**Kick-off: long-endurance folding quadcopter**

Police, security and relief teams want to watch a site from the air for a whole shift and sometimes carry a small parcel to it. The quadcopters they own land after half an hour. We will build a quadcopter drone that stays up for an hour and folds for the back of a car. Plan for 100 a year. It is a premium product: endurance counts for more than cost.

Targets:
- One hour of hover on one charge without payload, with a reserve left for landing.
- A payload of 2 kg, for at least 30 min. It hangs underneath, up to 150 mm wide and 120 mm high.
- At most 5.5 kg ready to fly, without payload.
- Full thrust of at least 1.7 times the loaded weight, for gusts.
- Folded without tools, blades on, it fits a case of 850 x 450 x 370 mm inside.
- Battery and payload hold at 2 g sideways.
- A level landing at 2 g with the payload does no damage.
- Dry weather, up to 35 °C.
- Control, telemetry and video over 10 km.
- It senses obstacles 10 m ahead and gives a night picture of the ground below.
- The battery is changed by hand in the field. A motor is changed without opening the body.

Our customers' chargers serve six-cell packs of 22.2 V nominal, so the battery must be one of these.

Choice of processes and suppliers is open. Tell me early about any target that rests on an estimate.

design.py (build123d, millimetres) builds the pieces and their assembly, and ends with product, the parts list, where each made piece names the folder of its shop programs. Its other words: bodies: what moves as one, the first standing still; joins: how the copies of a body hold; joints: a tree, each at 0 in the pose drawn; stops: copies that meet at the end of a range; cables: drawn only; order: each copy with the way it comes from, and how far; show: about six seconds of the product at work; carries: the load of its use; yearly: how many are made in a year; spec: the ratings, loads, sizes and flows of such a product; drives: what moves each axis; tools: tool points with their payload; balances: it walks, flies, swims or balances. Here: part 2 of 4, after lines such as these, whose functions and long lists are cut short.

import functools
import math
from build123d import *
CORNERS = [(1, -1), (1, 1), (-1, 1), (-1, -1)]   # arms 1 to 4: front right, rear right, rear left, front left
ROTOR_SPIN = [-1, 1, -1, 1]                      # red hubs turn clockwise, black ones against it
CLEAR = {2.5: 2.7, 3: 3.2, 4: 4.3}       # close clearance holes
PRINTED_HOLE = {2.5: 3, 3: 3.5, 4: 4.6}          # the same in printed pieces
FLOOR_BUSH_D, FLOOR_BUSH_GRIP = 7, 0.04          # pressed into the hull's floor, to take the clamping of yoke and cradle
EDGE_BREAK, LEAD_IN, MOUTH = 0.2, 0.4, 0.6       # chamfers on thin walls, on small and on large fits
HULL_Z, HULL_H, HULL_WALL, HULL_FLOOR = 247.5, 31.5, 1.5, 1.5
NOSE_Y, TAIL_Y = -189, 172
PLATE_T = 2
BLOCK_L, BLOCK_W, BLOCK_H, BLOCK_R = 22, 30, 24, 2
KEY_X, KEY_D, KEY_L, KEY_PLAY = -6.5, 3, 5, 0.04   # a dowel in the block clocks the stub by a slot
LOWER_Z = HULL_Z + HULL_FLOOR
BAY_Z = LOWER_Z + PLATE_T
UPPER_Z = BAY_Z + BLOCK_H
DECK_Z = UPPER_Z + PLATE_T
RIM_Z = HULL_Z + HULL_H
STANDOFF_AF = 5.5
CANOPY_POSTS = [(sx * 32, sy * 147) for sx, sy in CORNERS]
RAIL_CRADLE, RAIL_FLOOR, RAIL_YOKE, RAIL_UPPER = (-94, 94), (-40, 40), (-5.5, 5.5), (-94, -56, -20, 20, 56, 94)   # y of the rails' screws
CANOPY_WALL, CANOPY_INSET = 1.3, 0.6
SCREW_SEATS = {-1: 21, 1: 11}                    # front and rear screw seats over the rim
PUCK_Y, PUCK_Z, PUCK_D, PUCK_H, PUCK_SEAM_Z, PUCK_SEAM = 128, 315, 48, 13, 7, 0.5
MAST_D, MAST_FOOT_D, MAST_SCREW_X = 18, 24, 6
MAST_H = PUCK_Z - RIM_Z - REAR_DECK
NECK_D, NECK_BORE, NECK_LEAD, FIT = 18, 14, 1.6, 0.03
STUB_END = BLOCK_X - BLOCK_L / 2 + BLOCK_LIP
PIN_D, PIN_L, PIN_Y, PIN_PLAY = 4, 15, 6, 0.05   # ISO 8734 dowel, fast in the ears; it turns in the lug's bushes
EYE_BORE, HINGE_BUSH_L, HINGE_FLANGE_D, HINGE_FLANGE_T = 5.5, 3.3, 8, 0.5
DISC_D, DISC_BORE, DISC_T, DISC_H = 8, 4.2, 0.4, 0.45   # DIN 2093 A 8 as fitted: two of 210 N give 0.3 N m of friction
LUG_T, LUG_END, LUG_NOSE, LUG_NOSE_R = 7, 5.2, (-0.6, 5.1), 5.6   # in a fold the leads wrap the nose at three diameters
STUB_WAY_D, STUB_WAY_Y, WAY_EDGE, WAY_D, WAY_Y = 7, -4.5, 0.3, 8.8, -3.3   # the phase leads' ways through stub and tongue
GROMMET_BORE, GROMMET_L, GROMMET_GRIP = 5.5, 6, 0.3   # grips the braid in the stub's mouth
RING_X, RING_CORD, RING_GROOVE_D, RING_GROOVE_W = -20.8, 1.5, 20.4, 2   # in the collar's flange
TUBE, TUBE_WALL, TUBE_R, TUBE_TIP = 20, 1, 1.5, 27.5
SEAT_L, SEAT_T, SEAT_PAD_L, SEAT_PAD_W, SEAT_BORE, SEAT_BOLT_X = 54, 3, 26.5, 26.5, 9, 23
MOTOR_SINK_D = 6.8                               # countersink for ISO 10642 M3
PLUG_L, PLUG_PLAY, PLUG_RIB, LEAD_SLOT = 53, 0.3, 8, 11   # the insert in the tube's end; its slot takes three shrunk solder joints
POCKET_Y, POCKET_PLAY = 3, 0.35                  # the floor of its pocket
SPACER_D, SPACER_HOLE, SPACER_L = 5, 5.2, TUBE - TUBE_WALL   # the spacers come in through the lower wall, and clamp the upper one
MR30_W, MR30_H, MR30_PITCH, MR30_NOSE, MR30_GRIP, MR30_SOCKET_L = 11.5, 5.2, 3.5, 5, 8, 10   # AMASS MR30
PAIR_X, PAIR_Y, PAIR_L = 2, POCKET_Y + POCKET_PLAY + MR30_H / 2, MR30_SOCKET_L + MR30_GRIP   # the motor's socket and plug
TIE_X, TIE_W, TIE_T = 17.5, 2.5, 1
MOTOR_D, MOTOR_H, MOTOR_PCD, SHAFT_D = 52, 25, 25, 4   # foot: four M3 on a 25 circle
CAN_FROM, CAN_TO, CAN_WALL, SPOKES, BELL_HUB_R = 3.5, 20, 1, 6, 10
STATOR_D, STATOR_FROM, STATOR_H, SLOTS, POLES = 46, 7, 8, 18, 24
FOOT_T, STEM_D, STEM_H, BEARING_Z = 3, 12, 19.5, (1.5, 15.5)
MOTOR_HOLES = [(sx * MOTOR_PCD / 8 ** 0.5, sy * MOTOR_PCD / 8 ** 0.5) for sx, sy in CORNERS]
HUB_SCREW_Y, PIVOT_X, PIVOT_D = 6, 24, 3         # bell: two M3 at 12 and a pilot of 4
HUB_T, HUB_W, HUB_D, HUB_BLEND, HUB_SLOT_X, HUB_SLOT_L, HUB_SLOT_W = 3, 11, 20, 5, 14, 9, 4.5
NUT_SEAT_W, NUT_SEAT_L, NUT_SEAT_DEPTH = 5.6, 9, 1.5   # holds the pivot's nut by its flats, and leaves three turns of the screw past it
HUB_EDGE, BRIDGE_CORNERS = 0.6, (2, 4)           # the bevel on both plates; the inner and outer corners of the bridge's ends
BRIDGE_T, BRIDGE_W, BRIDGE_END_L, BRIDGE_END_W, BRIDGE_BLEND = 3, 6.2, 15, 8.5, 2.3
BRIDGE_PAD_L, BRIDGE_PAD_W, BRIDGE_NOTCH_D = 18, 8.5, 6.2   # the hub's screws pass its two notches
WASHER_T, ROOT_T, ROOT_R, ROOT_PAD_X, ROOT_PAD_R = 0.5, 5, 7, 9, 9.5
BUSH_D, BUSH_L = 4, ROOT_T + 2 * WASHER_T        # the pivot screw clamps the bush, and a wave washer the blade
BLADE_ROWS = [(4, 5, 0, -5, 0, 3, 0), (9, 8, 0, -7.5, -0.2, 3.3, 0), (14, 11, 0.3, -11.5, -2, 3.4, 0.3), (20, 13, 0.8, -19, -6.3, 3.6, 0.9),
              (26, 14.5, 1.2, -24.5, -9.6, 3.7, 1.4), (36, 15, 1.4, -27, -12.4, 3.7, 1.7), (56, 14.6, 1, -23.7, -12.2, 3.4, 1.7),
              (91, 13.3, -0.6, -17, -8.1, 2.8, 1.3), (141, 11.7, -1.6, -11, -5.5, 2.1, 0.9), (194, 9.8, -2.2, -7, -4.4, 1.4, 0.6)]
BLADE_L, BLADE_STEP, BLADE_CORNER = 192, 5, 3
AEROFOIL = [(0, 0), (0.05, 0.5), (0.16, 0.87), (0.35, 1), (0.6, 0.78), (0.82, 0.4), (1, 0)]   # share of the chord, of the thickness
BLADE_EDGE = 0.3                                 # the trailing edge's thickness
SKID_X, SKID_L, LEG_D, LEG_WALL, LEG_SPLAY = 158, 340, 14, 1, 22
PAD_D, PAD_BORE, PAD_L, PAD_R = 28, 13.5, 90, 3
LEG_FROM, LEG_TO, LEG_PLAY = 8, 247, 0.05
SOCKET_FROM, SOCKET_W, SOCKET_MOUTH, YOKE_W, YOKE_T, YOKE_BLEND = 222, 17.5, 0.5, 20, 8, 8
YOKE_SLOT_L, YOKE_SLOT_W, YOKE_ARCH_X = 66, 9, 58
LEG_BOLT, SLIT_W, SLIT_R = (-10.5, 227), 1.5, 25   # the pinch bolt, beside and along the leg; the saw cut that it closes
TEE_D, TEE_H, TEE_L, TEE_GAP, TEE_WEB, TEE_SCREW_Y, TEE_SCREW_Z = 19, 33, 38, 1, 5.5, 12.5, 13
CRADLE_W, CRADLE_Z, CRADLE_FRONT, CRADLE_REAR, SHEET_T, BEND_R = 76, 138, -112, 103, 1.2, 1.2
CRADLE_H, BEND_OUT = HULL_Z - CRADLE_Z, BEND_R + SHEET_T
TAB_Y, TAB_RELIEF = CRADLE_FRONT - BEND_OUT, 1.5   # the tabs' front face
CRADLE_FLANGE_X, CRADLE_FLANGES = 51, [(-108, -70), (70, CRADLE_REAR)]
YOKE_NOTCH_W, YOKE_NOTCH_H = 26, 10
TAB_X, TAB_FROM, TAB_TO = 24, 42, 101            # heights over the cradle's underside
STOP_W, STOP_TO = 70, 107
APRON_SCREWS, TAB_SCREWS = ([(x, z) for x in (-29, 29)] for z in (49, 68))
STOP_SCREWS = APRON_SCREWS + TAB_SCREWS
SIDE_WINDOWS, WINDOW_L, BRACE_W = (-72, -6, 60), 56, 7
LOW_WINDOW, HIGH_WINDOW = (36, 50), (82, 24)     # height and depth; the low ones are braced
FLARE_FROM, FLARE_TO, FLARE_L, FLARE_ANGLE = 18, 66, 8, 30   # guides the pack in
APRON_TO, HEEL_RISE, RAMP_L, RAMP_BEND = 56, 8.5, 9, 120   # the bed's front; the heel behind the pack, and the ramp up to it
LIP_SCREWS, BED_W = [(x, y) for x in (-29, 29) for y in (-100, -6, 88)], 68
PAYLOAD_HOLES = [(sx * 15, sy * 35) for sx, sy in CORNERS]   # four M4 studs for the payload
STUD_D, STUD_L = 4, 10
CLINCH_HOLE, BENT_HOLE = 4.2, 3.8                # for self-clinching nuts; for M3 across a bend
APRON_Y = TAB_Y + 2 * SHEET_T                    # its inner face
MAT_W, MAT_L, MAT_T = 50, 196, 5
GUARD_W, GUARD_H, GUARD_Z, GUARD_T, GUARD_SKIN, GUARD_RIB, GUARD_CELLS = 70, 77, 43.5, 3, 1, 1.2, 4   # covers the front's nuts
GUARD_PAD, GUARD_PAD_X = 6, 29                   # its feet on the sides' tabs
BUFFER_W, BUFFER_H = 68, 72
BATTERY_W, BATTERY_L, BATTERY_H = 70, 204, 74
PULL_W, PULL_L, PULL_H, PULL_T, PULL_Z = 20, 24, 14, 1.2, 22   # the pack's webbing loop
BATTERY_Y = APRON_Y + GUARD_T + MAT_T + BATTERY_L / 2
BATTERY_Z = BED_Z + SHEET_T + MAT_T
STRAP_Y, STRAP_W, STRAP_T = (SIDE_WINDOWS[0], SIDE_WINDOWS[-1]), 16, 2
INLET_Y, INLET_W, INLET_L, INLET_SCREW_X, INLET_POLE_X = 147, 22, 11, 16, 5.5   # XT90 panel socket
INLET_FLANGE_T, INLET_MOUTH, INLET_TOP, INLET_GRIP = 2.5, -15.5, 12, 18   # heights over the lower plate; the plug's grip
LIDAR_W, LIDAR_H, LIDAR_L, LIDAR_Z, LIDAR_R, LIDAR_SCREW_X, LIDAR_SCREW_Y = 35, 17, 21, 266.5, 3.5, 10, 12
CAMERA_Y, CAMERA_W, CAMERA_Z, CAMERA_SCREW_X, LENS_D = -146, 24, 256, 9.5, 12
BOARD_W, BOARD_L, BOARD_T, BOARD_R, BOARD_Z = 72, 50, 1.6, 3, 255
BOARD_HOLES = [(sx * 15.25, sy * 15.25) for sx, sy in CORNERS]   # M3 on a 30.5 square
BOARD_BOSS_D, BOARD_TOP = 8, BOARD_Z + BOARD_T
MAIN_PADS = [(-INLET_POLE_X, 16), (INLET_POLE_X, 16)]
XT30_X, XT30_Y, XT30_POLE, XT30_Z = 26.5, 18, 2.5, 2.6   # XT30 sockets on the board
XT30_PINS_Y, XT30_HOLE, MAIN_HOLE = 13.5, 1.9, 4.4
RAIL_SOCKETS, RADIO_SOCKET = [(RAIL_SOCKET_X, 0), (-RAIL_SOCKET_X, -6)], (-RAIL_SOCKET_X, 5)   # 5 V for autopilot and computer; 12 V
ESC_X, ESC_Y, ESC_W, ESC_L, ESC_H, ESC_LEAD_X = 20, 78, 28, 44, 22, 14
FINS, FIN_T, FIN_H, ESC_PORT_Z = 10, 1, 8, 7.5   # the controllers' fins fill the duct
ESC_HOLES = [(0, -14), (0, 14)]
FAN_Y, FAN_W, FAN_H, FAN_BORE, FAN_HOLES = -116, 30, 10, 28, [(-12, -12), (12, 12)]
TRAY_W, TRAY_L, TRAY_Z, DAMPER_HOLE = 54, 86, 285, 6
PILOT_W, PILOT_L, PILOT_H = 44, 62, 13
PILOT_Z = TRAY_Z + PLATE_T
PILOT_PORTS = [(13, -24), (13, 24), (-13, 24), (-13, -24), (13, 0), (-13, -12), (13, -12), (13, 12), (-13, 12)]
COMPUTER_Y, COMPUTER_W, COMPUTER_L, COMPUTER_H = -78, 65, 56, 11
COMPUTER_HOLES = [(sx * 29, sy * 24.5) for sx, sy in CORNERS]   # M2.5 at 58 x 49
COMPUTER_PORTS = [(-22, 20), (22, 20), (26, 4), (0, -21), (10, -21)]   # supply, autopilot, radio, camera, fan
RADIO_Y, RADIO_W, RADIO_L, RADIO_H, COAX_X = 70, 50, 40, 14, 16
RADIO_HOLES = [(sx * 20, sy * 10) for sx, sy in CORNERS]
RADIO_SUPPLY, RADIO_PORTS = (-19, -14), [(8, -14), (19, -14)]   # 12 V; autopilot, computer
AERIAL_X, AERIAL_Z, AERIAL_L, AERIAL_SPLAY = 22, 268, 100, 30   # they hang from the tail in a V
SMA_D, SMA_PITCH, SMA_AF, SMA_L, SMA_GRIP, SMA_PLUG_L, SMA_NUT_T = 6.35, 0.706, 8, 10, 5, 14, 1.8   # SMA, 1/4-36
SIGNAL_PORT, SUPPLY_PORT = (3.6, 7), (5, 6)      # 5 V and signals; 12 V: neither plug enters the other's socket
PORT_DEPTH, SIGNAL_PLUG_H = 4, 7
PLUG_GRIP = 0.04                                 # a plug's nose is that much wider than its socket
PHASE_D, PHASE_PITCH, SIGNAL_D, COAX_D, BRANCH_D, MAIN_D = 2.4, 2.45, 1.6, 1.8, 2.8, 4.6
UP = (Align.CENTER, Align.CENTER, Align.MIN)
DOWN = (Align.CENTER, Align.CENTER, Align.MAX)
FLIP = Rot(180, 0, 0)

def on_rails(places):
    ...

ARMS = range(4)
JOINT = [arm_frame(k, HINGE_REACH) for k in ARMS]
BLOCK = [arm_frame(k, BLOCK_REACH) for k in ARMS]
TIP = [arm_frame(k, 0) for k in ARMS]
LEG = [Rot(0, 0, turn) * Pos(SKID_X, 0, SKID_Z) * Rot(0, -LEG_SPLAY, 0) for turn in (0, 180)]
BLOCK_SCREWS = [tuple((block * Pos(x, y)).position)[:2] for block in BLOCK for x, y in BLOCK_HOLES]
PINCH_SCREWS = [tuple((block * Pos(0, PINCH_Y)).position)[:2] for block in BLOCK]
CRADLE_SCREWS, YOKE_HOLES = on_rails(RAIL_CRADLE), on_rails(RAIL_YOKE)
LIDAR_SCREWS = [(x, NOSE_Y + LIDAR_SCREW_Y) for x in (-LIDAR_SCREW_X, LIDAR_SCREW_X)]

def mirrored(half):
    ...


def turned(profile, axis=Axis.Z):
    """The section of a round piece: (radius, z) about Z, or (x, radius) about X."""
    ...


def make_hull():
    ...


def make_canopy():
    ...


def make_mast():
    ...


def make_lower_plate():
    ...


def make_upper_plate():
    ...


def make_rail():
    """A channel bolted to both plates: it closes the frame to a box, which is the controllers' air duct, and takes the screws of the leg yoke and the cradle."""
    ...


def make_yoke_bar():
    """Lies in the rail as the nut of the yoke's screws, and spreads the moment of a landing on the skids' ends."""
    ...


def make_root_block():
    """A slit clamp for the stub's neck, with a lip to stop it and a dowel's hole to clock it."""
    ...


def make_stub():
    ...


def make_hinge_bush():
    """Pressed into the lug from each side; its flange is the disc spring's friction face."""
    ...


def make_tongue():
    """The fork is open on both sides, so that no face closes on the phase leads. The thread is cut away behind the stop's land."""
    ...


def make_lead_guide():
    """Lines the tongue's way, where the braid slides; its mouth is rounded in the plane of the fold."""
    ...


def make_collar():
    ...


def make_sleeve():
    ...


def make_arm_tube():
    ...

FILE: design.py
# ================================================================ arm tip
def make_tip_insert():
    """Keeps the leads from the seat's spacers, holds the motor's plug and socket shut in a pocket, and anchors the return cord."""
    size = TUBE - 2 * TUBE_WALL - PLUG_PLAY
    with BuildPart() as insert:
        with BuildSketch(Plane.YZ):
            RectangleRounded(size, size, 1)
            for side, height in ((-1, size - 4), (1, LEAD_SLOT)):
                with Locations((side * (size + PLUG_RIB) / 2, 0)):
                    RectangleRounded(size, height, 1, mode=Mode.SUBTRACT)
        extrude(amount=PLUG_L / 2, both=True)
        chamfer(insert.faces().sort_by(Axis.X)[0].edges().filter_by(Axis.Y).group_by(SortBy.LENGTH)[-1], 0.8)
        with Locations((PAIR_X + PAIR_L / 2, POCKET_Y, 0)):
            Box(PAIR_L + 2 * POCKET_PLAY, size, MR30_W + 2 * POCKET_PLAY, align=(Align.CENTER, Align.MIN, Align.CENTER), mode=Mode.SUBTRACT)
        with BuildSketch(Plane.XZ):
            with Locations((-SEAT_BOLT_X / 2 + 1, 0)):
                RectangleRounded(SEAT_BOLT_X - 6, size - 5, 3)
        extrude(amount=size, both=True, mode=Mode.SUBTRACT)
        with BuildSketch(Plane.XZ.offset(-POCKET_Y / 2)):   # hollow behind the pocket
            with Locations((SEAT_BOLT_X / 2 - 2, 0)):
                RectangleRounded(SEAT_BOLT_X - 5, size - 5, 3)
        extrude(amount=size, mode=Mode.SUBTRACT)
        with GridLocations(2 * SEAT_BOLT_X, 0, 2, 1):
            Cylinder((SPACER_D + PLUG_PLAY) / 2, size, mode=Mode.SUBTRACT)
    return insert.part


def make_motor_seat():
    with BuildPart() as seat:
        with BuildSketch() as plan:
            RectangleRounded(SEAT_L, TUBE - 2 * TUBE_R, 3)
            RectangleRounded(SEAT_PAD_L, SEAT_PAD_W, 2)
            fillet([v for v in plan.vertices() if abs(abs(v.X) - SEAT_PAD_L / 2) < 0.01 and abs(v.Y) < TUBE / 2], 2.5)
            Circle(SEAT_BORE / 2, mode=Mode.SUBTRACT)
            with GridLocations(2 * SEAT_BOLT_X, 0, 2, 1):
                Circle(3 / 2, mode=Mode.SUBTRACT)
        extrude(amount=SEAT_T)
        with Locations(*[Pos(x, y) * FLIP for x, y in MOTOR_HOLES]):
            CounterSinkHole(CLEAR[3] / 2, MOTOR_SINK_D / 2, SEAT_T, counter_sink_angle=90)
    return seat.part


# ================================================================ propeller
def make_hub_plate():
    with BuildPart() as plate:
        with BuildSketch() as plan:
            SlotCenterToCenter(2 * PIVOT_X, HUB_W)
            Circle(HUB_D / 2)
            fillet([v for v in plan.vertices() if abs(v.X) < HUB_D / 2 and abs(abs(v.Y) - HUB_W / 2) < 0.01], HUB_BLEND)
            Circle((SHAFT_D + FIT) / 2, mode=Mode.SUBTRACT)
            with GridLocations(0, 2 * HUB_SCREW_Y, 1, 2):
                Circle(CLEAR[3] / 2, mode=Mode.SUBTRACT)
            with GridLocations(2 * PIVOT_X, 0, 2, 1):
                Circle(CLEAR[PIVOT_D] / 2, mode=Mode.SUBTRACT)
            with GridLocations(2 * HUB_SLOT_X, 0, 2, 1):
                SlotOverall(HUB_SLOT_L, HUB_SLOT_W, mode=Mode.SUBTRACT)
        extrude(amount=HUB_T)
        chamfer(plate.faces().sort_by(Axis.Z)[-1].outer_wire().edges(), HUB_EDGE)
        with BuildSketch():
            with GridLocations(2 * PIVOT_X, 0, 2, 1):
                SlotOverall(NUT_SEAT_L, NUT_SEAT_W)
        extrude(amount=NUT_SEAT_DEPTH, mode=Mode.SUBTRACT)
    return plate.part


def make_hub_bridge():
    with BuildPart() as bridge:
        with BuildSketch() as plan:
            Rectangle(2 * PIVOT_X, BRIDGE_W)
            SlotOverall(BRIDGE_PAD_L, BRIDGE_PAD_W)
            with GridLocations(2 * PIVOT_X, 0, 2, 1):
                Rectangle(BRIDGE_END_W, BRIDGE_END_L)
            for side, r in zip((-1, 1), BRIDGE_CORNERS):
                fillet([v for v in plan.vertices() if abs(abs(v.X) - PIVOT_X - side * BRIDGE_END_W / 2) < 0.01 and abs(abs(v.Y) - BRIDGE_END_L / 2) < 0.01], r)
            fillet([v for v in plan.vertices() if abs(v.X) < PIVOT_X and abs(abs(v.Y) - BRIDGE_W / 2) < 0.01], BRIDGE_BLEND)
            with GridLocations(0, 2 * HUB_SCREW_Y, 1, 2):
                Circle(BRIDGE_NOTCH_D / 2, mode=Mode.SUBTRACT)
            with GridLocations(2 * PIVOT_X, 0, 2, 1):
                Circle(CLEAR[PIVOT_D] / 2, mode=Mode.SUBTRACT)
        extrude(amount=BRIDGE_T)
        chamfer(bridge.faces().sort_by(Axis.Z)[-1].outer_wire().edges(), HUB_EDGE)
    return bridge.part


def blade_stations():
    """The blade's rows at even steps, on curves that pass through the given ones and never overshoot them."""
    spans = list(zip(BLADE_ROWS, BLADE_ROWS[1:]))
    rates = [[(v - u) / (b[0] - a[0]) for u, v in zip(a, b)] for a, b in spans]
    slopes = [rates[0], *([2 * p * q / (p + q) if p * q > 0 else 0 for p, q in zip(a, b)] for a, b in zip(rates, rates[1:])), rates[-1]]
    stations = []
    for x in range(BLADE_ROWS[0][0], BLADE_ROWS[-1][0] + 1, BLADE_STEP):
        k, (a, b) = next((k, span) for k, span in enumerate(spans) if x <= span[1][0])
        h = b[0] - a[0]
        t = (x - a[0]) / h
        stations.append([(1 + 2 * t) * (1 - t) ** 2 * u + t * (1 - t) ** 2 * h * p + t * t * (3 - 2 * t) * v + t * t * (t - 1) * h * q
                         for u, v, p, q in zip(a, b, slopes[k], slopes[k + 1])])
    return stations


def blade_line(row, side):
    """Points over a row's chord: its upper face (1) or its lower face (-1)."""
    x, y0, z0, y1, z1, thickness, camber = row
    return [Vector(x, y0 + (y1 - y0) * u, z0 + (z1 - z0) * u + 4 * camber * u * (1 - u) + side * (BLADE_EDGE * u + thickness * share) / 2) for u, share in AEROFOIL]


def blade_section(row):
    """One curve from the trailing edge round the nose and back."""
    upper, lower = blade_line(row, 1), blade_line(row, -1)
    runs = [math.sqrt(u) for u, _ in AEROFOIL]
    return Face(Wire([Edge.make_spline(upper[:0:-1] + lower, parameters=[-s for s in runs[:0:-1]] + runs), Edge.make_line(lower[-1], upper[-1])]))


@functools.cache
def make_blade_ccw():
    lean = math.asin((ROOT_PAD_R - ROOT_R) / ROOT_PAD_X)
    heel, pad = ((x - r * math.sin(lean), r * math.cos(lean)) for x, r in ((0, ROOT_R), (ROOT_PAD_X, ROOT_PAD_R)))
    with BuildPart() as blade:
        loft([blade_section(row) for row in blade_stations()])
        with BuildSketch() as tip:
            front, back, run = BLADE_ROWS[-1][1] - BLADE_CORNER, BLADE_ROWS[-1][3] + BLADE_CORNER, 20
            Polygon((BLADE_L, front), (BLADE_L, back), (BLADE_L - run, back - run / 2), (BLADE_L + run, back - run), (BLADE_L + run, front + run), (BLADE_L - run, front + run / 2), align=None)
            fillet([v for v in tip.vertices() if abs(v.X - BLADE_L) < 0.01], 2 * BLADE_CORNER)
        extrude(amount=run, both=True, mode=Mode.SUBTRACT)
        with BuildSketch():
            with BuildLine():
                ThreePointArc(heel, (-ROOT_R, 0), (heel[0], -heel[1]))
                ThreePointArc(pad, (ROOT_PAD_X + ROOT_PAD_R, 0), (pad[0], -pad[1]))
                mirror(Line(heel, pad), Plane.XZ)
            make_face()
        extrude(amount=ROOT_T / 2, both=True)
        Cylinder(BUSH_D / 2 + FIT, ROOT_T, mode=Mode.SUBTRACT)
    return blade.part


def make_blade_cw():
    other_hand = make_blade_ccw()
    with BuildPart() as blade:
        add(other_hand)
        mirror(about=Plane.XZ, mode=Mode.REPLACE)
    return blade.part


# ================================================================ landing gear
def on_leg(across, along):
    """(x, z) in the yoke of a place beside the right leg's axis."""
    p = (LEG[0] * Pos(across, 0, along)).position
    return p.X, p.Z - HULL_Z


def yoke_profile():
    (x, z), slope = on_leg(SOCKET_W / 2, SOCKET_FROM), math.tan(math.radians(LEG_SPLAY))
    side = [(YOKE_ARCH_X, -YOKE_T), (YOKE_ARCH_X, z - (x - YOKE_ARCH_X) * slope), (x, z), (x + z * slope, 0)]
    with BuildSketch(Plane.XZ) as profile:
        Polygon(*side, *mirrored(side), align=None)
        fillet([v for v in profile.vertices() if abs(v.Y + YOKE_T) < 0.01], YOKE_BLEND)
    return profile.sketch


def make_leg_yoke():
    """One beam under the hull with a slit socket for each leg, so that the legs' moments cancel in it."""
    r = (LEG_D + LEG_PLAY) / 2
    with BuildPart() as yoke:
        extrude(yoke_profile(), amount=YOKE_W / 2, both=True)
        for leg in LEG:
            socket = Pos(0, 0, -HULL_Z) * leg
            with Locations(socket * Pos(0, 0, SOCKET_FROM)):
                Cylinder(r, LEG_TO - SOCKET_FROM, align=UP, mode=Mode.SUBTRACT)
                Cone(r + SOCKET_MOUTH, r, SOCKET_MOUTH, align=UP, mode=Mode.SUBTRACT)
            with Locations(socket * Pos(LEG_BOLT[0], 0, LEG_BOLT[1])):
                Cylinder(CLEAR[3] / 2, YOKE_W, rotation=(90, 0, 0), mode=Mode.SUBTRACT)
            with Locations(socket * Pos(-SLIT_R, 0, SOCKET_FROM)):
                Cylinder(SLIT_R, SLIT_W, rotation=(90, 0, 0), mode=Mode.SUBTRACT)
        with BuildSketch():
            SlotOverall(YOKE_SLOT_L, YOKE_SLOT_W)
            with Locations(*YOKE_HOLES):
                Circle(CLEAR[3] / 2 + 0.1)
        extrude(amount=-YOKE_T, mode=Mode.SUBTRACT)
    return yoke.part


def make_leg():
    with BuildPart() as leg:
        with BuildSketch(Plane.XY.offset(LEG_FROM)):
            Circle(LEG_D / 2)
            Circle(LEG_D / 2 - LEG_WALL, mode=Mode.SUBTRACT)
        extrude(amount=LEG_TO - LEG_FROM)
    return leg.part


def make_skid():
    with BuildPart() as skid:
        with BuildSketch(Plane.XZ):
            Circle(LEG_D / 2)
            Circle(LEG_D / 2 - LEG_WALL, mode=Mode.SUBTRACT)
        extrude(amount=SKID_L / 2, both=True)
    return skid.part


def make_tee():
    """Slit from the top down to the skid; two screws across the slit pinch leg and skid."""
    with BuildPart() as tee:
        Cylinder(TEE_D / 2, TEE_L, rotation=(90, 0, 0))
        Cylinder(TEE_D / 2 - 0.2, TEE_H, align=UP)
        chamfer(tee.edges().sort_by(Axis.Z)[-1], MOUTH)
        with BuildSketch(Plane.YZ) as web:
            Polygon((-17, 0), (17, 0), (17, 16), (6, 27), (-6, 27), (-17, 16), align=None)
            fillet(web.vertices().group_by(Axis.Y)[1], 5)
        extrude(amount=TEE_WEB, both=True)
        Cylinder(LEG_D / 2, TEE_L, rotation=(90, 0, 0), mode=Mode.SUBTRACT)
        with Locations((0, 0, LEG_FROM)):
            Cylinder(LEG_D / 2, TEE_H, align=UP, mode=Mode.SUBTRACT)
        Cylinder(LEG_D / 2 - LEG_WALL, TEE_H, align=UP, mode=Mode.SUBTRACT)
        with Locations((0, 0, TEE_H)):
            Cone(LEG_D / 2, LEG_D / 2 + LEAD_IN, LEAD_IN, align=DOWN, mode=Mode.SUBTRACT)
        with Locations((0, -TEE_SCREW_Y, TEE_SCREW_Z), (0, TEE_SCREW_Y, TEE_SCREW_Z)):
            Cylinder(PRINTED_HOLE[3] / 2, TEE_D, rotation=(0, 90, 0), mode=Mode.SUBTRACT)
        Box(TEE_GAP, TEE_L, TEE_H, align=UP, mode=Mode.SUBTRACT)
    return tee.part


# ================================================================ battery cradle
def bent_strip(corner, way_u, way_v, u_end):
    """Section of a flange: a quarter bend about `corner`, then a leg along u. It leaves a wall that runs along v."""
    cu, cv = corner
    at = lambda du, dv: (cu + way_u * du, cv + way_v * dv)
    mid = lambda r: at(-r * 0.5 ** 0.5, r * 0.5 ** 0.5)
    with BuildSketch() as strip:
        with BuildLine():
            Line(at(-BEND_R, 0), at(-BEND_OUT, 0))
            ThreePointArc(at(-BEND_R, 0), mid(BEND_R), at(0, BEND_R))
            ThreePointArc(at(-BEND_OUT, 0), mid(BEND_OUT), at(0, BEND_OUT))
            Polyline(at(0, BEND_R), (u_end, at(0, BEND_R)[1]), (u_end, at(0, BEND_OUT)[1]), at(0, BEND_OUT))
        make_face()
    return strip.sketch


def bent_section(start, heading, *runs):
    """Section of a sheet along its middle line: from `start`, each run is a bend (to the left, in degrees) and the straight after it."""
    here, along = Vector(start), Vector(heading)
    with BuildSketch() as section:
        with BuildLine():
            for angle, length in runs:
                if angle:
                    arc = JernArc(here, along, BEND_R + SHEET_T / 2, angle)
                    here, along = arc @ 1, arc % 1
                here = Line(here, here + along * length) @ 1
        trace(line_width=SHEET_T)
    return section.sketch


def side_cutouts():
    """Strap and lightening windows, the yoke's notch and the reliefs of tab and flare, in (y, height)."""
    with BuildSketch() as cutouts:
        for n, y in enumerate(SIDE_WINDOWS):
            for z, depth in (LOW_WINDOW, HIGH_WINDOW):
                with Locations((y, z)):
                    Rectangle(WINDOW_L, depth)
            with Locations((y, LOW_WINDOW[0])):
                Rectangle(math.hypot(WINDOW_L, LOW_WINDOW[1]), BRACE_W, rotation=(-1) ** n * math.degrees(math.atan2(LOW_WINDOW[1], WINDOW_L)), mode=Mode.SUBTRACT)
        fillet(cutouts.vertices(), 3)
        with Locations((0, CRADLE_H)):
            RectangleRounded(YOKE_NOTCH_W, 2 * YOKE_NOTCH_H, 3)
        with Locations((CRADLE_FRONT, TAB_FROM - TAB_RELIEF), (CRADLE_FRONT, TAB_TO + TAB_RELIEF), (CRADLE_REAR, FLARE_FROM - TAB_RELIEF), (CRADLE_REAR, FLARE_TO + TAB_RELIEF)):
            Circle(TAB_RELIEF)
    return cutouts.sketch


def make_right_side():
    """A wall with two flanges under the hull, a tab for the front plate, a lip for the bed and a flare at the rear."""
    half, wall_top = CRADLE_W / 2, CRADLE_H - BEND_OUT
    with BuildPart() as side:
        with BuildSketch(Plane.XZ.offset(-CRADLE_FRONT)):
            with Locations((half, BEND_OUT)):
                Rectangle(SHEET_T, wall_top - BEND_OUT, align=(Align.MAX, Align.MIN))
            add(bent_strip((half - BEND_OUT, BEND_OUT), -1, -1, TAB_X))
        extrude(amount=CRADLE_REAR - CRADLE_FRONT, dir=(0, 1, 0))
        for y0, y1 in CRADLE_FLANGES:
            extrude(Plane.XZ.offset(-y0) * bent_strip((half + BEND_R, wall_top), 1, 1, CRADLE_FLANGE_X), amount=y1 - y0, dir=(0, 1, 0))
        extrude(Pos(0, 0, TAB_FROM) * bent_strip((half - BEND_OUT, CRADLE_FRONT), -1, -1, TAB_X), amount=TAB_TO - TAB_FROM, dir=(0, 0, 1))
        extrude(Pos(0, 0, FLARE_FROM) * bent_section((half - SHEET_T / 2, CRADLE_REAR), (0, 1), (-FLARE_ANGLE, FLARE_L)), amount=FLARE_TO - FLARE_FROM, dir=(0, 0, 1))
        extrude(Plane.YZ * side_cutouts(), amount=CRADLE_W, both=True, mode=Mode.SUBTRACT)
        with Locations(*[(x, y, CRADLE_H) for x, y in CRADLE_SCREWS], *[(x, y, SHEET_T) for x, y in LIP_SCREWS]):
            Hole(BENT_HOLE / 2, SHEET_T)
        with BuildSketch(Plane.XZ.offset(-TAB_Y)):
            for d, points in ((BENT_HOLE, APRON_SCREWS), (CLINCH_HOLE, TAB_SCREWS)):
                with Locations(*points):
                    Circle(d / 2)
        extrude(amount=-SHEET_T, mode=Mode.SUBTRACT)
    return side.part


def make_left_side():
    other_hand = make_right_side()
    with BuildPart() as side:
        add(other_hand)
        mirror(about=Plane.YZ, mode=Mode.REPLACE)
    return side.part


BED_FROM, BED_TO, APRON_RISE = APRON_Y + BEND_R, CRADLE_REAR - BEND_OUT, APRON_TO - SHEET_T - BEND_OUT   # the ends of its flat; the apron's straight


def make_cradle_bed():
    """Its apron closes the front to a shear panel, and its heel stops the pack.
    It lies on the sides' lips, since the brake can't bend so deep a channel in one."""
    section = bent_section((APRON_Y - SHEET_T / 2, APRON_TO - SHEET_T), (0, -1), (0, APRON_RISE), (90, BED_TO - BED_FROM), (90, HEEL_RISE), (-RAMP_BEND, RAMP_L))
    with BuildPart() as bed:
        extrude(Plane.YZ * section, amount=BED_W / 2, both=True)
        for d, points in ((CLINCH_HOLE, LIP_SCREWS), (STUD_D, PAYLOAD_HOLES)):
            with Locations(*points):
                Cylinder(d / 2, SHEET_T, align=UP, mode=Mode.SUBTRACT)
        with BuildSketch(Plane.XZ.offset(-APRON_Y)):
            with Locations(*[(x, z - SHEET_T) for x, z in APRON_SCREWS]):
                Circle(CLINCH_HOLE / 2)
        extrude(amount=SHEET_T, mode=Mode.SUBTRACT)
    return bed.part


def make_front_plate():
    with BuildPart() as plate:
        with BuildSketch():
            with Locations((0, (TAB_FROM + STOP_TO) / 2)):
                RectangleRounded(STOP_W, STOP_TO - TAB_FROM, 2)
            with Locations(*STOP_SCREWS):
                Circle(BENT_HOLE / 2, mode=Mode.SUBTRACT)
        extrude(amount=SHEET_T)
    return plate.part


def make_battery_mat():
    with BuildPart() as mat:
        with BuildSketch():
            with Locations((0, BATTERY_Y)):
                RectangleRounded(MAT_W, MAT_L, 5)
        extrude(amount=MAT_T)
    return mat.part


def make_battery_guard():
    """A smooth wall over the pack's whole front. Its ribs stand on the apron, and the nuts and screws lie in the cells between them."""
    pitch_x, pitch_y = ((size - GUARD_RIB) / GUARD_CELLS for size in (GUARD_W, GUARD_H))
    with BuildPart() as guard:
        with BuildSketch():
            RectangleRounded(GUARD_W, GUARD_H, 2)
        extrude(amount=GUARD_T)
        with BuildSketch():
            with GridLocations(pitch_x, pitch_y, GUARD_CELLS, GUARD_CELLS):
                RectangleRounded(pitch_x - GUARD_RIB, pitch_y - GUARD_RIB, 1)
        extrude(amount=GUARD_T - GUARD_SKIN, mode=Mode.SUBTRACT)
        with Locations(*[(x, (GUARD_PAD - GUARD_H) / 2, -SHEET_T) for x in (-GUARD_PAD_X, GUARD_PAD_X)]):
            Box(GUARD_PAD, GUARD_PAD, SHEET_T + GUARD_T, align=UP)
    return guard.part


def make_battery_buffer():
    """It covers the guard. The pack is pushed home against it, which sets the balance."""
    with BuildPart() as buffer:
        with BuildSketch():
            RectangleRounded(BUFFER_W, BUFFER_H, 3)
        extrude(amount=MAT_T)
    return buffer.part


def make_power_board():
    with BuildPart() as board:
        with BuildSketch():
            RectangleRounded(BOARD_W, BOARD_L, BOARD_R)
            xt30_pins = [(sx * XT30_X + pole * XT30_POLE, sy * XT30_PINS_Y) for sx, sy in CORNERS for pole in (-1, 1)]
            for d, points in ((CLEAR[3], BOARD_HOLES), (MAIN_HOLE, MAIN_PADS), (XT30_HOLE, xt30_pins)):
                with Locations(*points):
                    Circle(d / 2, mode=Mode.SUBTRACT)
        extrude(amount=BOARD_T)
    return board.part

# ================================================================ bought: the motor, in its parts
def make_motor_base():
    with BuildPart() as base:
        with BuildSketch():
            for turn in (45, -45):
                SlotCenterToCenter(MOTOR_PCD, 7, rotation=turn)
            Circle(10)
            with Locations(*MOTOR_HOLES):
                Circle(3 / 2, mode=Mode.SUBTRACT)
        extrude(amount=FOOT_T)
        Cylinder(STEM_D / 2 + 1, STATOR_FROM, align=UP)
        Cylinder(STEM_D / 2, STEM_H, align=UP)
        revolve(turned([(0, 0), (4.5, 0), (4.5, BEARING_Z[0] + 4), (3.8, BEARING_Z[0] + 4), (3.8, BEARING_Z[1]), (4.5, BEARING_Z[1]), (4.5, STEM_H), (0, STEM_H)]), Axis.Z, mode=Mode.SUBTRACT)
    return base.part


def stator_plan():
    with BuildSketch() as plan:
        Circle(STATOR_D / 2)
        Circle(STATOR_D / 2 - 1.2, mode=Mode.SUBTRACT)
        with PolarLocations(STATOR_D / 2, SLOTS, 180 / SLOTS):
            Rectangle(4, 1.8, mode=Mode.SUBTRACT)
        with PolarLocations(16, SLOTS):
            Rectangle(12.5, 1.8)
        Circle(11.5)
        Circle(STEM_D / 2, mode=Mode.SUBTRACT)
    return plan.sketch


def make_motor_stator():
    with BuildPart() as stator:
        extrude(Pos(0, 0, STATOR_FROM) * stator_plan(), amount=STATOR_H)
    return stator.part


def make_motor_winding():
    middle = STATOR_FROM + STATOR_H / 2
    with BuildPart() as coil:
        with BuildSketch(Plane.YZ.offset(13)):
            with Locations((0, middle)):
                SlotOverall(STATOR_H + 5, 4.4, rotation=90)
                Rectangle(1.8, STATOR_H, mode=Mode.SUBTRACT)
        extrude(amount=8)
    with BuildPart() as winding:
        with PolarLocations(0, SLOTS):
            add(coil.part)
        revolve(turned([(12, STATOR_FROM - 1.6), (14, STATOR_FROM - 1.6), (14, STATOR_FROM - 0.4), (12, STATOR_FROM - 0.4)]), Axis.Z)
    return winding.part


def make_motor_bell():
    r, under = MOTOR_D / 2, STEM_H + 0.4
    with BuildPart() as bell:
        revolve(turned([(0, under), (BELL_HUB_R - 1, under), (BELL_HUB_R + 1, under + 1.6), (r - 5, CAN_TO - 1.3), (r - CAN_WALL, CAN_TO - 1.8), (r - CAN_WALL, CAN_FROM),
                        (r - 0.4, CAN_FROM), (r, CAN_FROM + 0.4), (r, CAN_TO - 3.6), (r - 0.3, CAN_TO - 3.3), (r, CAN_TO - 3), (r, CAN_TO - 0.8), (r - 0.8, CAN_TO), (r - 4.5, CAN_TO + 0.4),
                        (BELL_HUB_R, MOTOR_H - 1), (BELL_HUB_R, MOTOR_H), (0, MOTOR_H)]), Axis.Z)
        with BuildSketch(Plane.XY.offset(CAN_TO - 2.5)) as vents:
            Circle(r - 2.5)
            Circle(BELL_HUB_R + 1.5, mode=Mode.SUBTRACT)
            with PolarLocations(r / 2, SPOKES):
                Rectangle(r, 3.5, mode=Mode.SUBTRACT)
            fillet(vents.vertices(), 1.5)
        extrude(amount=8, mode=Mode.SUBTRACT)
        with BuildSketch(Plane.XY.offset(STATOR_FROM - 0.5)):   # magnets
            with PolarLocations(STATOR_D / 2 + 0.4, POLES):
                Rectangle(r - STATOR_D / 2 - 1.2, 4.6, align=(Align.MIN, Align.CENTER))
        extrude(amount=STATOR_H + 1)
        # shaft, with the collars that bear on the bearings' inner rings
        revolve(turned([(0, 0.3), (2.7, 0.3), (2.7, BEARING_Z[0]), (SHAFT_D / 2, BEARING_Z[0]), (SHAFT_D / 2, STEM_H), (2.7, STEM_H), (2.7, under + 1), (SHAFT_D / 2, under + 1),
                        (SHAFT_D / 2, MOTOR_H + HUB_T - LEAD_IN), (SHAFT_D / 2 - LEAD_IN, MOTOR_H + HUB_T), (0, MOTOR_H + HUB_T)]), Axis.Z)
        with Locations((0, -HUB_SCREW_Y, MOTOR_H), (0, HUB_SCREW_Y, MOTOR_H)):
            Hole(3 / 2, MOTOR_H - under)
    return bell.part


def make_ring(bore, outside, height, align=UP):
    with BuildPart() as ring:
        Cylinder(outside / 2, height, align=align)
        Cylinder(bore / 2, height, align=align, mode=Mode.SUBTRACT)
    return ring.part


# ================================================================ bought: fasteners
HEADS = {"ISO7380": {2.5: (4.7, 1.4, 1.5), 3: (5.7, 1.65, 2)}, "ISO4762": {2.5: (4.5, 2.5, 2), 3: (5.5, 3, 2.5), 4: (7, 4, 3)},
         "ISO10642": {3: (6.7, 1.86, 2)}, "TAPPING": {2.2: (4.2, 1.8, 1.5)}}   # diameter, height, key


@functools.cache
def make_screw(standard, d, length):
    across, high, key = HEADS[standard][d]
    r, top = across / 2, 0 if standard == "ISO10642" else high
    with BuildPart() as screw:
        with BuildSketch(Plane.XZ):
            with BuildLine():
                shank = [(0, top), (0, -length), (0.38 * d, -length), (d / 2, 0.12 * d - length)]
                if standard == "ISO10642":
                    Polyline(*shank, (d / 2, -high), (r, 0), close=True)
                elif standard in ("ISO7380", "TAPPING"):
                    Polyline((0.42 * r, top), *shank, (d / 2, 0), (r, 0), (r, 0.15 * high))
                    RadiusArc((r, 0.15 * high), (0.42 * r, top), -1.2 * r)
                else:
                    Polyline(*shank, (d / 2, 0), (r, 0), (r, 0.9 * high), (0.9 * r, high), close=True)
            make_face()
        revolve(axis=Axis.Z)
        with BuildSketch(Plane.XY.offset(top)):
            RegularPolygon(key / 2, 6, major_radius=False)
        extrude(amount=-0.55 * high, mode=Mode.SUBTRACT)
    return screw.part


def make_lock_nut():
    with BuildPart() as nut:
        with BuildSketch():
            RegularPolygon(5.5 / 2, 6, major_radius=False)
        extrude(amount=2.4)
        Cylinder(2.6, 4, align=UP)
        Cylinder(3 / 2, 4, align=UP, mode=Mode.SUBTRACT)
    return nut.part


def make_clinch_nut():
    with BuildPart() as nut:
        revolve(turned([(3 / 2, -0.9), (CLINCH_HOLE / 2, -0.9), (CLINCH_HOLE / 2, 0), (6.3 / 2, 0), (6.3 / 2, 1.5), (3 / 2, 1.5)]), Axis.Z)
    return nut.part


def make_stud():
    """Its head lies flush in the sheet."""
    with BuildPart() as stud:
        Cylinder(STUD_D / 2, STUD_L, align=UP)
        chamfer(stud.edges().sort_by(Axis.Z)[-1], LEAD_IN)
    return stud.part


def make_standoff():
    with BuildPart() as standoff:
        with BuildSketch():
            RegularPolygon(STANDOFF_AF / 2, 6, major_radius=False)
            Circle(3 / 2, mode=Mode.SUBTRACT)
        extrude(amount=BLOCK_H)
    return standoff.part


def make_dowel(d, length):
    with BuildPart() as pin:
        Cylinder(d / 2, length, align=UP)
        chamfer(pin.edges().filter_by(GeomType.CIRCLE), d / 10)
    return pin.part


def make_disc_spring():
    """As it sits: its rim bears on the ear and stays with it, and its inner edge slides on the bush's flange."""
    with BuildPart() as disc:
        revolve(turned([(DISC_BORE / 2, 0), (DISC_D / 2, DISC_H - DISC_T), (DISC_D / 2, DISC_H), (DISC_BORE / 2, DISC_T)]), Axis.Z)
    return disc.part


def make_spacer():
    with BuildPart() as spacer:
        Cylinder(SPACER_D / 2, SPACER_L, align=UP)
        chamfer(spacer.edges().filter_by(GeomType.CIRCLE), EDGE_BREAK)
        Cylinder(CLEAR[3] / 2, SPACER_L, align=UP, mode=Mode.SUBTRACT)
    return spacer.part


def make_o_ring():
    """As it lies, squeezed between the collar's groove and the stub's neck."""
    with BuildPart() as ring:
        with BuildSketch(Plane.XZ):
            with Locations(((RING_GROOVE_D + NECK_D) / 4, 0)):
                Circle(RING_CORD / 2)
        revolve(axis=Axis.Z)
    return ring.part


def make_cable_tie(lead_room):
    """Round tube and seat; `lead_room` is left on the right for the phase leads."""
    half, top = TUBE / 2, TUBE / 2 + SEAT_T
    right = [(-half, half), (-half - lead_room, 4), (-half - lead_room, -7.5), (-half, -half)] if lead_room else [(-half, half), (-half, -half)]
    with BuildPart() as tie:
        with BuildSketch(Plane.YZ):
            inside = Polygon((half, -half), (half, half), (half - TUBE_R, top), (TUBE_R - half, top), *right, align=None, mode=Mode.PRIVATE)
            offset(inside, TIE_T, mode=Mode.ADD)
            add(inside, mode=Mode.SUBTRACT)
        extrude(amount=TIE_W / 2, both=True)
        with Locations((0, 3 - half, -half - TIE_T / 2)):
            Box(TIE_W + 1.5, 4.5, 3, align=DOWN)
    return tie.part


def make_pad():
    with BuildPart() as pad:
        Cylinder(PAD_D / 2, PAD_L, rotation=(90, 0, 0))
        fillet(pad.edges().filter_by(GeomType.CIRCLE), PAD_R)
        Cylinder(PAD_BORE / 2, PAD_L, rotation=(90, 0, 0), mode=Mode.SUBTRACT)
    return pad.part


def make_damper():
    gap, neck = TRAY_Z - DECK_Z, DAMPER_HOLE / 2
    half = [(neck + 1.2, gap / 2), (neck, gap / 2), (neck, gap / 2 + PLATE_T), (neck + 0.8, gap / 2 + PLATE_T), (neck - 0.5, gap / 2 + PLATE_T + 1.5), (1.5, gap / 2 + PLATE_T + 1.5)]
    lower = [(r, -z) for r, z in reversed(half)]
    with BuildPart() as damper:
        with BuildSketch(Plane.XZ):
            with BuildLine():
                Polyline(*half, *lower)
                ThreePointArc(lower[-1], (neck + 3, 0), half[0])
            make_face()
        revolve(axis=Axis.Z)
    return damper.part


# ================================================================ bought: electrics
def port_plan(ports, size=SIGNAL_PORT, grip=0):
    """Keyed sockets for the small plugs."""
    with BuildSketch() as plan:
        with Locations(*ports):
            Rectangle(size[0] + grip, size[1] + grip)
            Rectangle(size[0] / 2 + 0.6, 2, align=(Align.MIN, Align.CENTER))
    return plan.sketch


def make_small_plug(size):
    with BuildPart() as plug:
        extrude(port_plan([(0, 0)], size, PLUG_GRIP), amount=SIGNAL_PLUG_H)
    return plug.part


def make_rail_socket(size):
    with BuildPart() as socket:
        Box(size[0] + 2.4, size[1] + 1.6, PORT_DEPTH + 1, align=UP)
        extrude(Pos(0, 0, 1) * port_plan([(0, 0)], size), amount=PORT_DEPTH, mode=Mode.SUBTRACT)
    return socket.part


def keyed_plan(width, height):
    """Section of an XT or MR plug: two corners are cut off as its key."""
    with BuildSketch() as plan:
        Rectangle(width, height)
        chamfer(plan.vertices().group_by(Axis.X)[0], height / 4)
    return plan.sketch


def make_xt30_socket():
    """Lies on the board with its mouth toward +y."""
    with BuildPart() as socket:
        with Locations((0, 2, 0)):
            Box(10, 12, 2 * XT30_Z, align=UP)
        extrude(Plane.XZ.offset(-8) * Pos(0, XT30_Z) * keyed_plan(8.6, 3.8), amount=5, mode=Mode.SUBTRACT)
    return socket.part


def make_xt30_plug():
    with BuildPart() as plug:
        extrude(Plane.XZ.offset(-8) * Pos(0, XT30_Z) * keyed_plan(8.6 + PLUG_GRIP, 3.8 + PLUG_GRIP), amount=5)
        extrude(Plane.XZ.offset(-8) * Pos(0, XT30_Z) * keyed_plan(10, 5), amount=-9)
    return plug.part


def phase_port():
    return Plane((0, ESC_L / 2, ESC_PORT_Z), x_dir=(0, 0, 1), z_dir=(0, 1, 0)).location


def mr30_nose(grip=0):
    return keyed_plan(MR30_W - 2 + grip, MR30_H - 1.2 + grip)


def make_motor_socket():
    """Its mouth lies at z = 0 and faces up."""
    with BuildPart() as socket:
        extrude(keyed_plan(MR30_W, MR30_H), amount=-MR30_SOCKET_L)
        extrude(mr30_nose(), amount=-MR30_NOSE, mode=Mode.SUBTRACT)
    return socket.part


def make_esc():
    """Its phase socket faces +y."""
    with BuildPart() as esc:
        Box(ESC_W, ESC_L, ESC_H, align=UP)
        pitch = (ESC_W - FIN_T) / (FINS - 1)
        with Locations((0, 0, ESC_H)):
            with GridLocations(pitch, 0, FINS - 1, 1):
                Box(pitch - FIN_T, ESC_L, FIN_H, align=DOWN, mode=Mode.SUBTRACT)
        extrude(phase_port() * mr30_nose(), amount=-MR30_NOSE, mode=Mode.SUBTRACT)
        with Locations(*ESC_HOLES):
            Cylinder(2.5 / 2, 5, align=UP, mode=Mode.SUBTRACT)
    return esc.part


def make_fan():
    """Frame, hub and blades in one; it blows down through the floor."""
    with BuildPart() as fan:
        with BuildSketch():
            RectangleRounded(FAN_W, FAN_W, 2)
            Circle(FAN_BORE / 2, mode=Mode.SUBTRACT)
            Circle(FAN_BORE / 4)
            with PolarLocations(FAN_BORE / 2 + 0.5, 7):
                Rectangle(FAN_BORE / 2, 0.8, align=(Align.MAX, Align.CENTER))
            with Locations(*FAN_HOLES, *mirrored(FAN_HOLES)):
                Circle(CLEAR[3] / 2, mode=Mode.SUBTRACT)
        extrude(amount=FAN_H)
    return fan.part


def make_phase_plug():
    with BuildPart() as plug:
        extrude(mr30_nose(PLUG_GRIP), amount=-MR30_NOSE)
        extrude(keyed_plan(MR30_W, MR30_H), amount=MR30_GRIP)
    return plug.part


def make_inlet():
    """z = 0 is the face of its flange that lies on the lower plate; its leads leave the cap toward -y."""
    with BuildPart() as inlet:
        with BuildSketch():
            SlotCenterToCenter(2 * INLET_SCREW_X, INLET_L + 1)
            with GridLocations(2 * INLET_SCREW_X, 0, 2, 1):
                Circle(CLEAR[3] / 2, mode=Mode.SUBTRACT)
        extrude(amount=INLET_FLANGE_T)
        with BuildSketch(Plane.XY.offset(INLET_MOUTH)):
            RectangleRounded(INLET_W, INLET_L, 2)
        extrude(amount=INLET_TOP - INLET_MOUTH)
        extrude(Pos(0, 0, INLET_MOUTH) * keyed_plan(INLET_W - 2.5, INLET_L - 2.5), amount=9, mode=Mode.SUBTRACT)
    return inlet.part


def make_battery_plug():
    with BuildPart() as plug:
        extrude(Pos(0, 0, INLET_MOUTH) * keyed_plan(INLET_W - 2.5 + PLUG_GRIP, INLET_L - 2.5 + PLUG_GRIP), amount=9)
        extrude(Pos(0, 0, INLET_MOUTH) * keyed_plan(INLET_W, INLET_L), amount=-INLET_GRIP)
    return plug.part


def make_battery():
    with BuildPart() as battery:
        Box(BATTERY_W, BATTERY_L, BATTERY_H, align=UP)
        fillet(battery.edges(), 1.5)
        with BuildSketch(Plane.YZ):   # the loop by which it is lifted over the heel and drawn out
            with Locations((BATTERY_L / 2, PULL_Z)):
                SlotOverall(2 * PULL_L, PULL_H)
                SlotOverall(2 * (PULL_L - PULL_T), PULL_H - 2 * PULL_T, mode=Mode.SUBTRACT)
        extrude(amount=PULL_W / 2, both=True)
    return battery.part


def make_strap():
    """Round the outside of the cradle, and over the pack through the high windows."""
    sill, top = HIGH_WINDOW[0] - HIGH_WINDOW[1] / 2, BATTERY_Z + BATTERY_H - CRADLE_Z
    half = [(CRADLE_W / 2, 0), (CRADLE_W / 2, sill), (BATTERY_W / 2, top)]
    with BuildSketch() as inside:
        Polygon(*half, *mirrored(half), align=None)
        fillet(inside.vertices().group_by(Axis.Y)[0], BEND_OUT)
    with BuildPart() as strap:
        with BuildSketch(Plane.XZ):
            offset(inside.sketch, STRAP_T, mode=Mode.ADD)
            add(inside.sketch, mode=Mode.SUBTRACT)
        extrude(amount=STRAP_W / 2, both=True)
    return strap.part


def make_lidar():
    """Its face lies at y = 0."""
    with BuildPart() as lidar:
        with BuildSketch(Plane.XZ):
            RectangleRounded(LIDAR_W, LIDAR_H, LIDAR_R)
        extrude(amount=-LIDAR_L)
        with BuildSketch(Plane.XZ) as lenses:
            Rectangle(LIDAR_W - 2, LIDAR_H - 2)
            chamfer(lenses.vertices(), 3)
            Rectangle(1, LIDAR_H, mode=Mode.SUBTRACT)
        extrude(amount=-1.2, mode=Mode.SUBTRACT)
        with Locations(*[Pos(x, LIDAR_SCREW_Y, -LIDAR_H / 2) * FLIP for x, _ in LIDAR_SCREWS]):
            Hole(2.5 / 2, 7)
    return lidar.part


def make_camera():
    """Board camera that looks down; z = 0 is the underside of its board."""
    with BuildPart() as camera:
        with BuildSketch():
            RectangleRounded(CAMERA_W, CAMERA_W, 2)
            with GridLocations(2 * CAMERA_SCREW_X, 0, 2, 1):
                Circle(1.2, mode=Mode.SUBTRACT)
        extrude(amount=1.2)
        Cylinder(LENS_D / 2, CAMERA_Z - HULL_Z, align=DOWN)
        Box(8, 8, 4, align=UP)
    return camera.part


def make_autopilot():
    with BuildPart() as pilot:
        with BuildSketch():
            RectangleRounded(PILOT_W, PILOT_L, 4)
        extrude(amount=PILOT_H)
        chamfer(pilot.faces().sort_by(Axis.Z)[-1].edges(), 1)
        extrude(Pos(0, 0, PILOT_H) * port_plan(PILOT_PORTS), amount=-PORT_DEPTH, mode=Mode.SUBTRACT)
    return pilot.part


def make_computer():
    """A board on four tapped pillars, with its heat sink and sockets."""
    with BuildPart() as computer:
        with BuildSketch(Plane.XY.offset(4.4)):
            RectangleRounded(COMPUTER_W, COMPUTER_L, 3)
        extrude(amount=1.6)
        with Locations(*COMPUTER_HOLES):
            Cylinder(2.5, 4.4, align=UP)
            Cylinder(2.5 / 2, 6, align=UP, mode=Mode.SUBTRACT)
        with Locations(*[(x, y, 6) for x, y in COMPUTER_PORTS]):
            Box(SIGNAL_PORT[0] + 2.4, SIGNAL_PORT[1] + 1.6, COMPUTER_H - 6, align=UP)
        with Locations((0, 2, 6)):
            Box(28, 28, 2, align=UP)
            with GridLocations(4.4, 0, 7, 1):
                Box(1.4, 28, 9, align=UP)
        extrude(Pos(0, 0, COMPUTER_H) * port_plan(COMPUTER_PORTS), amount=-PORT_DEPTH, mode=Mode.SUBTRACT)
    return computer.part


def make_radio():
    with BuildPart() as radio:
        with BuildSketch():
            RectangleRounded(RADIO_W, RADIO_L, 3)
        extrude(amount=RADIO_H)
        with Locations((0, 6, RADIO_H)):
            with GridLocations(4, 0, 10, 1):
                Box(2, 22, 2.5, align=DOWN, mode=Mode.SUBTRACT)
        extrude(Pos(0, 0, RADIO_H) * port_plan(RADIO_PORTS), amount=-PORT_DEPTH, mode=Mode.SUBTRACT)
        extrude(Pos(0, 0, RADIO_H) * port_plan([RADIO_SUPPLY], SUPPLY_PORT), amount=-PORT_DEPTH, mode=Mode.SUBTRACT)
        with Locations(*RADIO_HOLES):
            Cylinder(2.5 / 2, 6, align=UP, mode=Mode.SUBTRACT)
        with BuildSketch(Plane.XZ.offset(-RADIO_L / 2)):   # SMA sockets, 1/4-36
            with Locations((-COAX_X, RADIO_H / 2), (COAX_X, RADIO_H / 2)):
                Circle(SMA_D / 2)
        extrude(amount=-SMA_GRIP)
    return radio.part


def make_sma_nut(height):
    with BuildPart() as nut:
        with BuildSketch():
            RegularPolygon(SMA_AF / 2, 6, major_radius=False)
            Circle(SMA_D / 2, mode=Mode.SUBTRACT)
        extrude(amount=height)
    return nut.part


def make_coax_plug():
    with BuildPart() as plug:
        add(make_sma_nut(SMA_GRIP + 1))
        revolve(turned([(0, SMA_GRIP + 1), (3.8, SMA_GRIP + 1), (3.8, 8), (2, 9), (2, SMA_PLUG_L), (0, SMA_PLUG_L)]), Axis.Z)
    return plug.part


def make_aerial_socket():
    """z = 0 is the face of its collar that bears on the inside of the wall."""
    with BuildPart() as socket:
        with BuildSketch():
            RegularPolygon(SMA_AF / 2, 6, major_radius=False)
        extrude(amount=-2)
        Cylinder(2, SMA_L, align=DOWN)
        Cylinder(SMA_D / 2, SMA_L, align=UP)
    return socket.part


def make_aerial():
    """Its nut lies along z, and its rod along y."""
    with BuildPart() as aerial:
        revolve(turned([(SMA_D / 2, 0), (4.5, 0), (4.5, SMA_PLUG_L + 4), (3.5, SMA_PLUG_L + 5), (0, SMA_PLUG_L + 5), (0, SMA_GRIP + 1), (SMA_D / 2, SMA_GRIP + 1)]), Axis.Z)
        with Locations(Pos(0, 0, SMA_PLUG_L) * Rot(-90, 0, 0)):
            Cone(3.8, 2.5, AERIAL_L, align=UP)
    return aerial.part


def make_puck():
    r = PUCK_D / 2
    with BuildPart() as puck:
        with BuildSketch(Plane.XZ):
            with BuildLine():
                Polyline((0, PUCK_H), (0, 0), (r - 9, 0), (r - 1, 4))
                ThreePointArc((r - 1, 4), (r - 0.2, 8), (r - 4, PUCK_H - 1.6))
                RadiusArc((r - 4, PUCK_H - 1.6), (0, PUCK_H), -130)
            make_face()
            with Locations((r, PUCK_SEAM_Z)):
                Rectangle(2 * PUCK_SEAM, PUCK_SEAM, mode=Mode.SUBTRACT)
        revolve(axis=Axis.Z)
        with GridLocations(2 * MAST_SCREW_X, 0, 2, 1):
            Cylinder(2.5 / 2, 8, align=UP, mode=Mode.SUBTRACT)
    return puck.part


# ================================================================ assembly
def at(points, z, turn=Pos()):
    return [Pos(x, y, z) * turn for x, y in points]


def both_faces(frame, points, half):
    return [frame * Pos(x, y) * side * Pos(0, 0, half) for x, y in points for side in (Pos(), FLIP)]


def ports(points, y, top):
    return [Vector(px, y + py, top - PORT_DEPTH) for px, py in points]


TO_X, TO_Y, TO_NOSE = Rot(0, 90, 0), Rot(-90, 0, 0), Rot(90, 0, 0)   # a piece's z along +x, +y, -y
ENDWAYS = [Rot(0, 0, 0 if sy > 0 else 180) for _, sy in CORNERS]
ESC = [Pos(sx * ESC_X, sy * ESC_Y, BAY_Z) * turn for (sx, sy), turn in zip(CORNERS, ENDWAYS)]
XT30 = [Pos(sx * XT30_X, sy * XT30_Y, BOARD_TOP) * turn for (sx, sy), turn in zip(CORNERS, ENDWAYS)]
MOTOR_PORTS = [tip * Pos(PAIR_X + MR30_SOCKET_L, PAIR_Y, 0) * TO_X for tip in TIP]
PILOT_PLUGS = ports(PILOT_PORTS, 0, PILOT_Z + PILOT_H)
COMPUTER_PLUGS = ports(COMPUTER_PORTS, COMPUTER_Y, DECK_Z + COMPUTER_H)
RADIO_PLUGS = ports(RADIO_PORTS, RADIO_Y, DECK_Z + RADIO_H)
RAIL_PLUGS = ports(RAIL_SOCKETS, 0, BOARD_TOP + PORT_DEPTH + 1)
SUPPLY_PLUGS = ports([RADIO_SOCKET], 0, BOARD_TOP + PORT_DEPTH + 1) + ports([RADIO_SUPPLY], RADIO_Y, DECK_Z + RADIO_H)
COAX_PLUGS = [Pos(side * COAX_X, RADIO_Y + RADIO_L / 2, DECK_Z + RADIO_H / 2) * TO_Y for side in (-1, 1)]
AERIALS = [Pos(side * AERIAL_X, TAIL_Y - HULL_WALL, AERIAL_Z) * TO_Y * Rot(0, 0, -side * AERIAL_SPLAY) for side in (-1, 1)]
RED, BLACK = ([k for k in ARMS if ROTOR_SPIN[k] == way] for way in (-1, 1))
TEE_SCREWS = [leg * Pos(0, y, TEE_SCREW_Z) for leg in LEG for y in (-TEE_SCREW_Y, TEE_SCREW_Y)]
LEG_BOLTS = [Pos((leg * Pos(LEG_BOLT[0], 0, LEG_BOLT[1])).position) for leg in LEG]
MAST_SCREWS = [(x, PUCK_Y) for x in (-MAST_SCREW_X, MAST_SCREW_X)]

if __name__ == "__main__":
    button, cap = functools.partial(make_screw, "ISO7380"), functools.partial(make_screw, "ISO4762")
    block, stub, tongue, collar, sleeve, tube = make_root_block(), make_stub(), make_tongue(), make_collar(), make_sleeve(), make_arm_tube()
    insert, seat, hub_plate, bridge, blade_cw, blade_ccw = make_tip_insert(), make_motor_seat(), make_hub_plate(), make_hub_bridge(), make_blade_cw(), make_blade_ccw()
    base, stator, winding, bell = make_motor_base(), make_motor_stator(), make_motor_winding(), make_motor_bell()
    bearing, washer, heat_insert = make_ring(SHAFT_D, 9, 4), make_ring(3.2, 7, WASHER_T), make_ring(3, 4, 4, DOWN)
    leg, skid, tee, pad, nut, standoff, rail = make_leg(), make_skid(), make_tee(), make_pad(), make_lock_nut(), make_standoff(), make_rail()
    pin, key, o_ring, lead_tie, seat_tie = make_dowel(PIN_D, PIN_L), make_dowel(KEY_D, KEY_L), make_o_ring(), make_cable_tie(PHASE_D + 0.3), make_cable_tie(0)
    hinge_bush, disc, guide, grommet = make_hinge_bush(), make_disc_spring(), make_lead_guide(), make_ring(GROMMET_BORE, NECK_BORE + GROMMET_GRIP, GROMMET_L)
    esc, phase_plug, xt30_socket, xt30_plug, rail_socket = make_esc(), make_phase_plug(), make_xt30_socket(), make_xt30_plug(), make_rail_socket(SIGNAL_PORT)
    motor_socket, yoke_bar, signal_plug, supply_plug = make_motor_socket(), make_yoke_bar(), make_small_plug(SIGNAL_PORT), make_small_plug(SUPPLY_PORT)
    spacer, bush, blade_washer = make_spacer(), make_ring(PIVOT_D + 0.1, BUSH_D, BUSH_L), make_ring(4.3, 9, WASHER_T)
    coax_plug, aerial_socket, aerial_nut = make_coax_plug(), make_aerial_socket(), make_sma_nut(SMA_NUT_T)
    floor_bush = make_ring(PRINTED_HOLE[3], FLOOR_BUSH_D, HULL_FLOOR)
    damper, aerial, strap, clinch_nut, stud = make_damper(), make_aerial(), make_strap(), make_clinch_nut(), make_stud()
    assembly = Compound(children=[
        Pos(0, 0, HULL_Z) * make_hull(),  # Hull-1
        *[p * floor_bush for p in at(CRADLE_SCREWS + YOKE_HOLES, HULL_Z)],  # Floor bush
        Pos(0, 0, RIM_Z) * make_canopy(),  # Canopy-1
        *[p * cap(3, 30) for p in at([q for q in CANOPY_POSTS if q[1] < 0], RIM_Z + SCREW_SEATS[-1])],  # Canopy screw
        *[p * cap(3, 20) for p in at([q for q in CANOPY_POSTS if q[1] > 0], RIM_Z + SCREW_SEATS[1])],  # Canopy rear screw
        Pos(0, PUCK_Y, PUCK_Z - MAST_H) * make_mast(),  # Mast-1
        Pos(0, PUCK_Y, PUCK_Z) * make_puck(),  # GNSS puck-1
        *[p * cap(2.5, 30) for p in at(MAST_SCREWS, PUCK_Z - MAST_H - CANOPY_WALL, FLIP)],  # Mast screw
        Pos(0, 0, LOWER_Z) * make_lower_plate(),  # Lower plate-1
        Pos(0, 0, UPPER_Z) * make_upper_plate(),  # Upper plate-1
        *[Pos(0, 0, BAY_Z) * Rot(0, 0, turn) * rail for turn in (0, 180)],  # Frame rail
        *[p * clinch_nut for p in at(on_rails(RAIL_CRADLE), BAY_Z + SHEET_T)],  # Rail lower nut
        *[p * yoke_bar for p in at(on_rails([0]), BAY_Z + SHEET_T)],  # Yoke bar
        *[p * clinch_nut for p in at(on_rails(RAIL_UPPER), UPPER_Z - SHEET_T, FLIP)],  # Rail upper nut
        *[p * button(3, 10) for p in at(on_rails(RAIL_FLOOR), LOWER_Z, FLIP)],  # Rail lower screw
        *[p * button(3, 5) for p in at(on_rails(RAIL_UPPER), DECK_Z)],  # Rail upper screw
        *[b * block for b in BLOCK],  # Root block
        *[b * Pos(KEY_X, 0, BLOCK_H / 2 - KEY_L) * key for b in BLOCK],  # Stub key
        *[p * standoff for p in at(CANOPY_POSTS, BAY_Z)],  # Standoff
        *[p * button(3, 8) for p in at(BLOCK_SCREWS, LOWER_Z, FLIP)],  # Floor screw
        *[p * button(3, 10) for p in at(CANOPY_POSTS, HULL_Z, FLIP)],  # Hull screw
        *[p * button(3, 8) for p in at(BLOCK_SCREWS, DECK_Z)],  # Deck screw
        *[p * cap(4, 25) for p in at(PINCH_SCREWS, UPPER_Z)],  # Pinch screw
        *[j * stub for j in JOINT],  # Arm stub
        *[j * collar for j in JOINT],  # Lock collar
        *[j * tongue for j in JOINT],  # Hinge tongue
        *[j * Pos(0, WAY_Y, 0) * guide for j in JOINT],  # Lead guide
        *[j * Pos(STUB_END, 0, 0) * TO_X * grommet for j in JOINT],  # Lead grommet
        *[p * hinge_bush for j in JOINT for p in both_faces(j, [(0, PIN_Y)], LUG_T / 2)],  # Hinge bush
        *[p * disc for j in JOINT for p in both_faces(j, [(0, PIN_Y)], LUG_T / 2 + HINGE_FLANGE_T)],  # Hinge disc spring
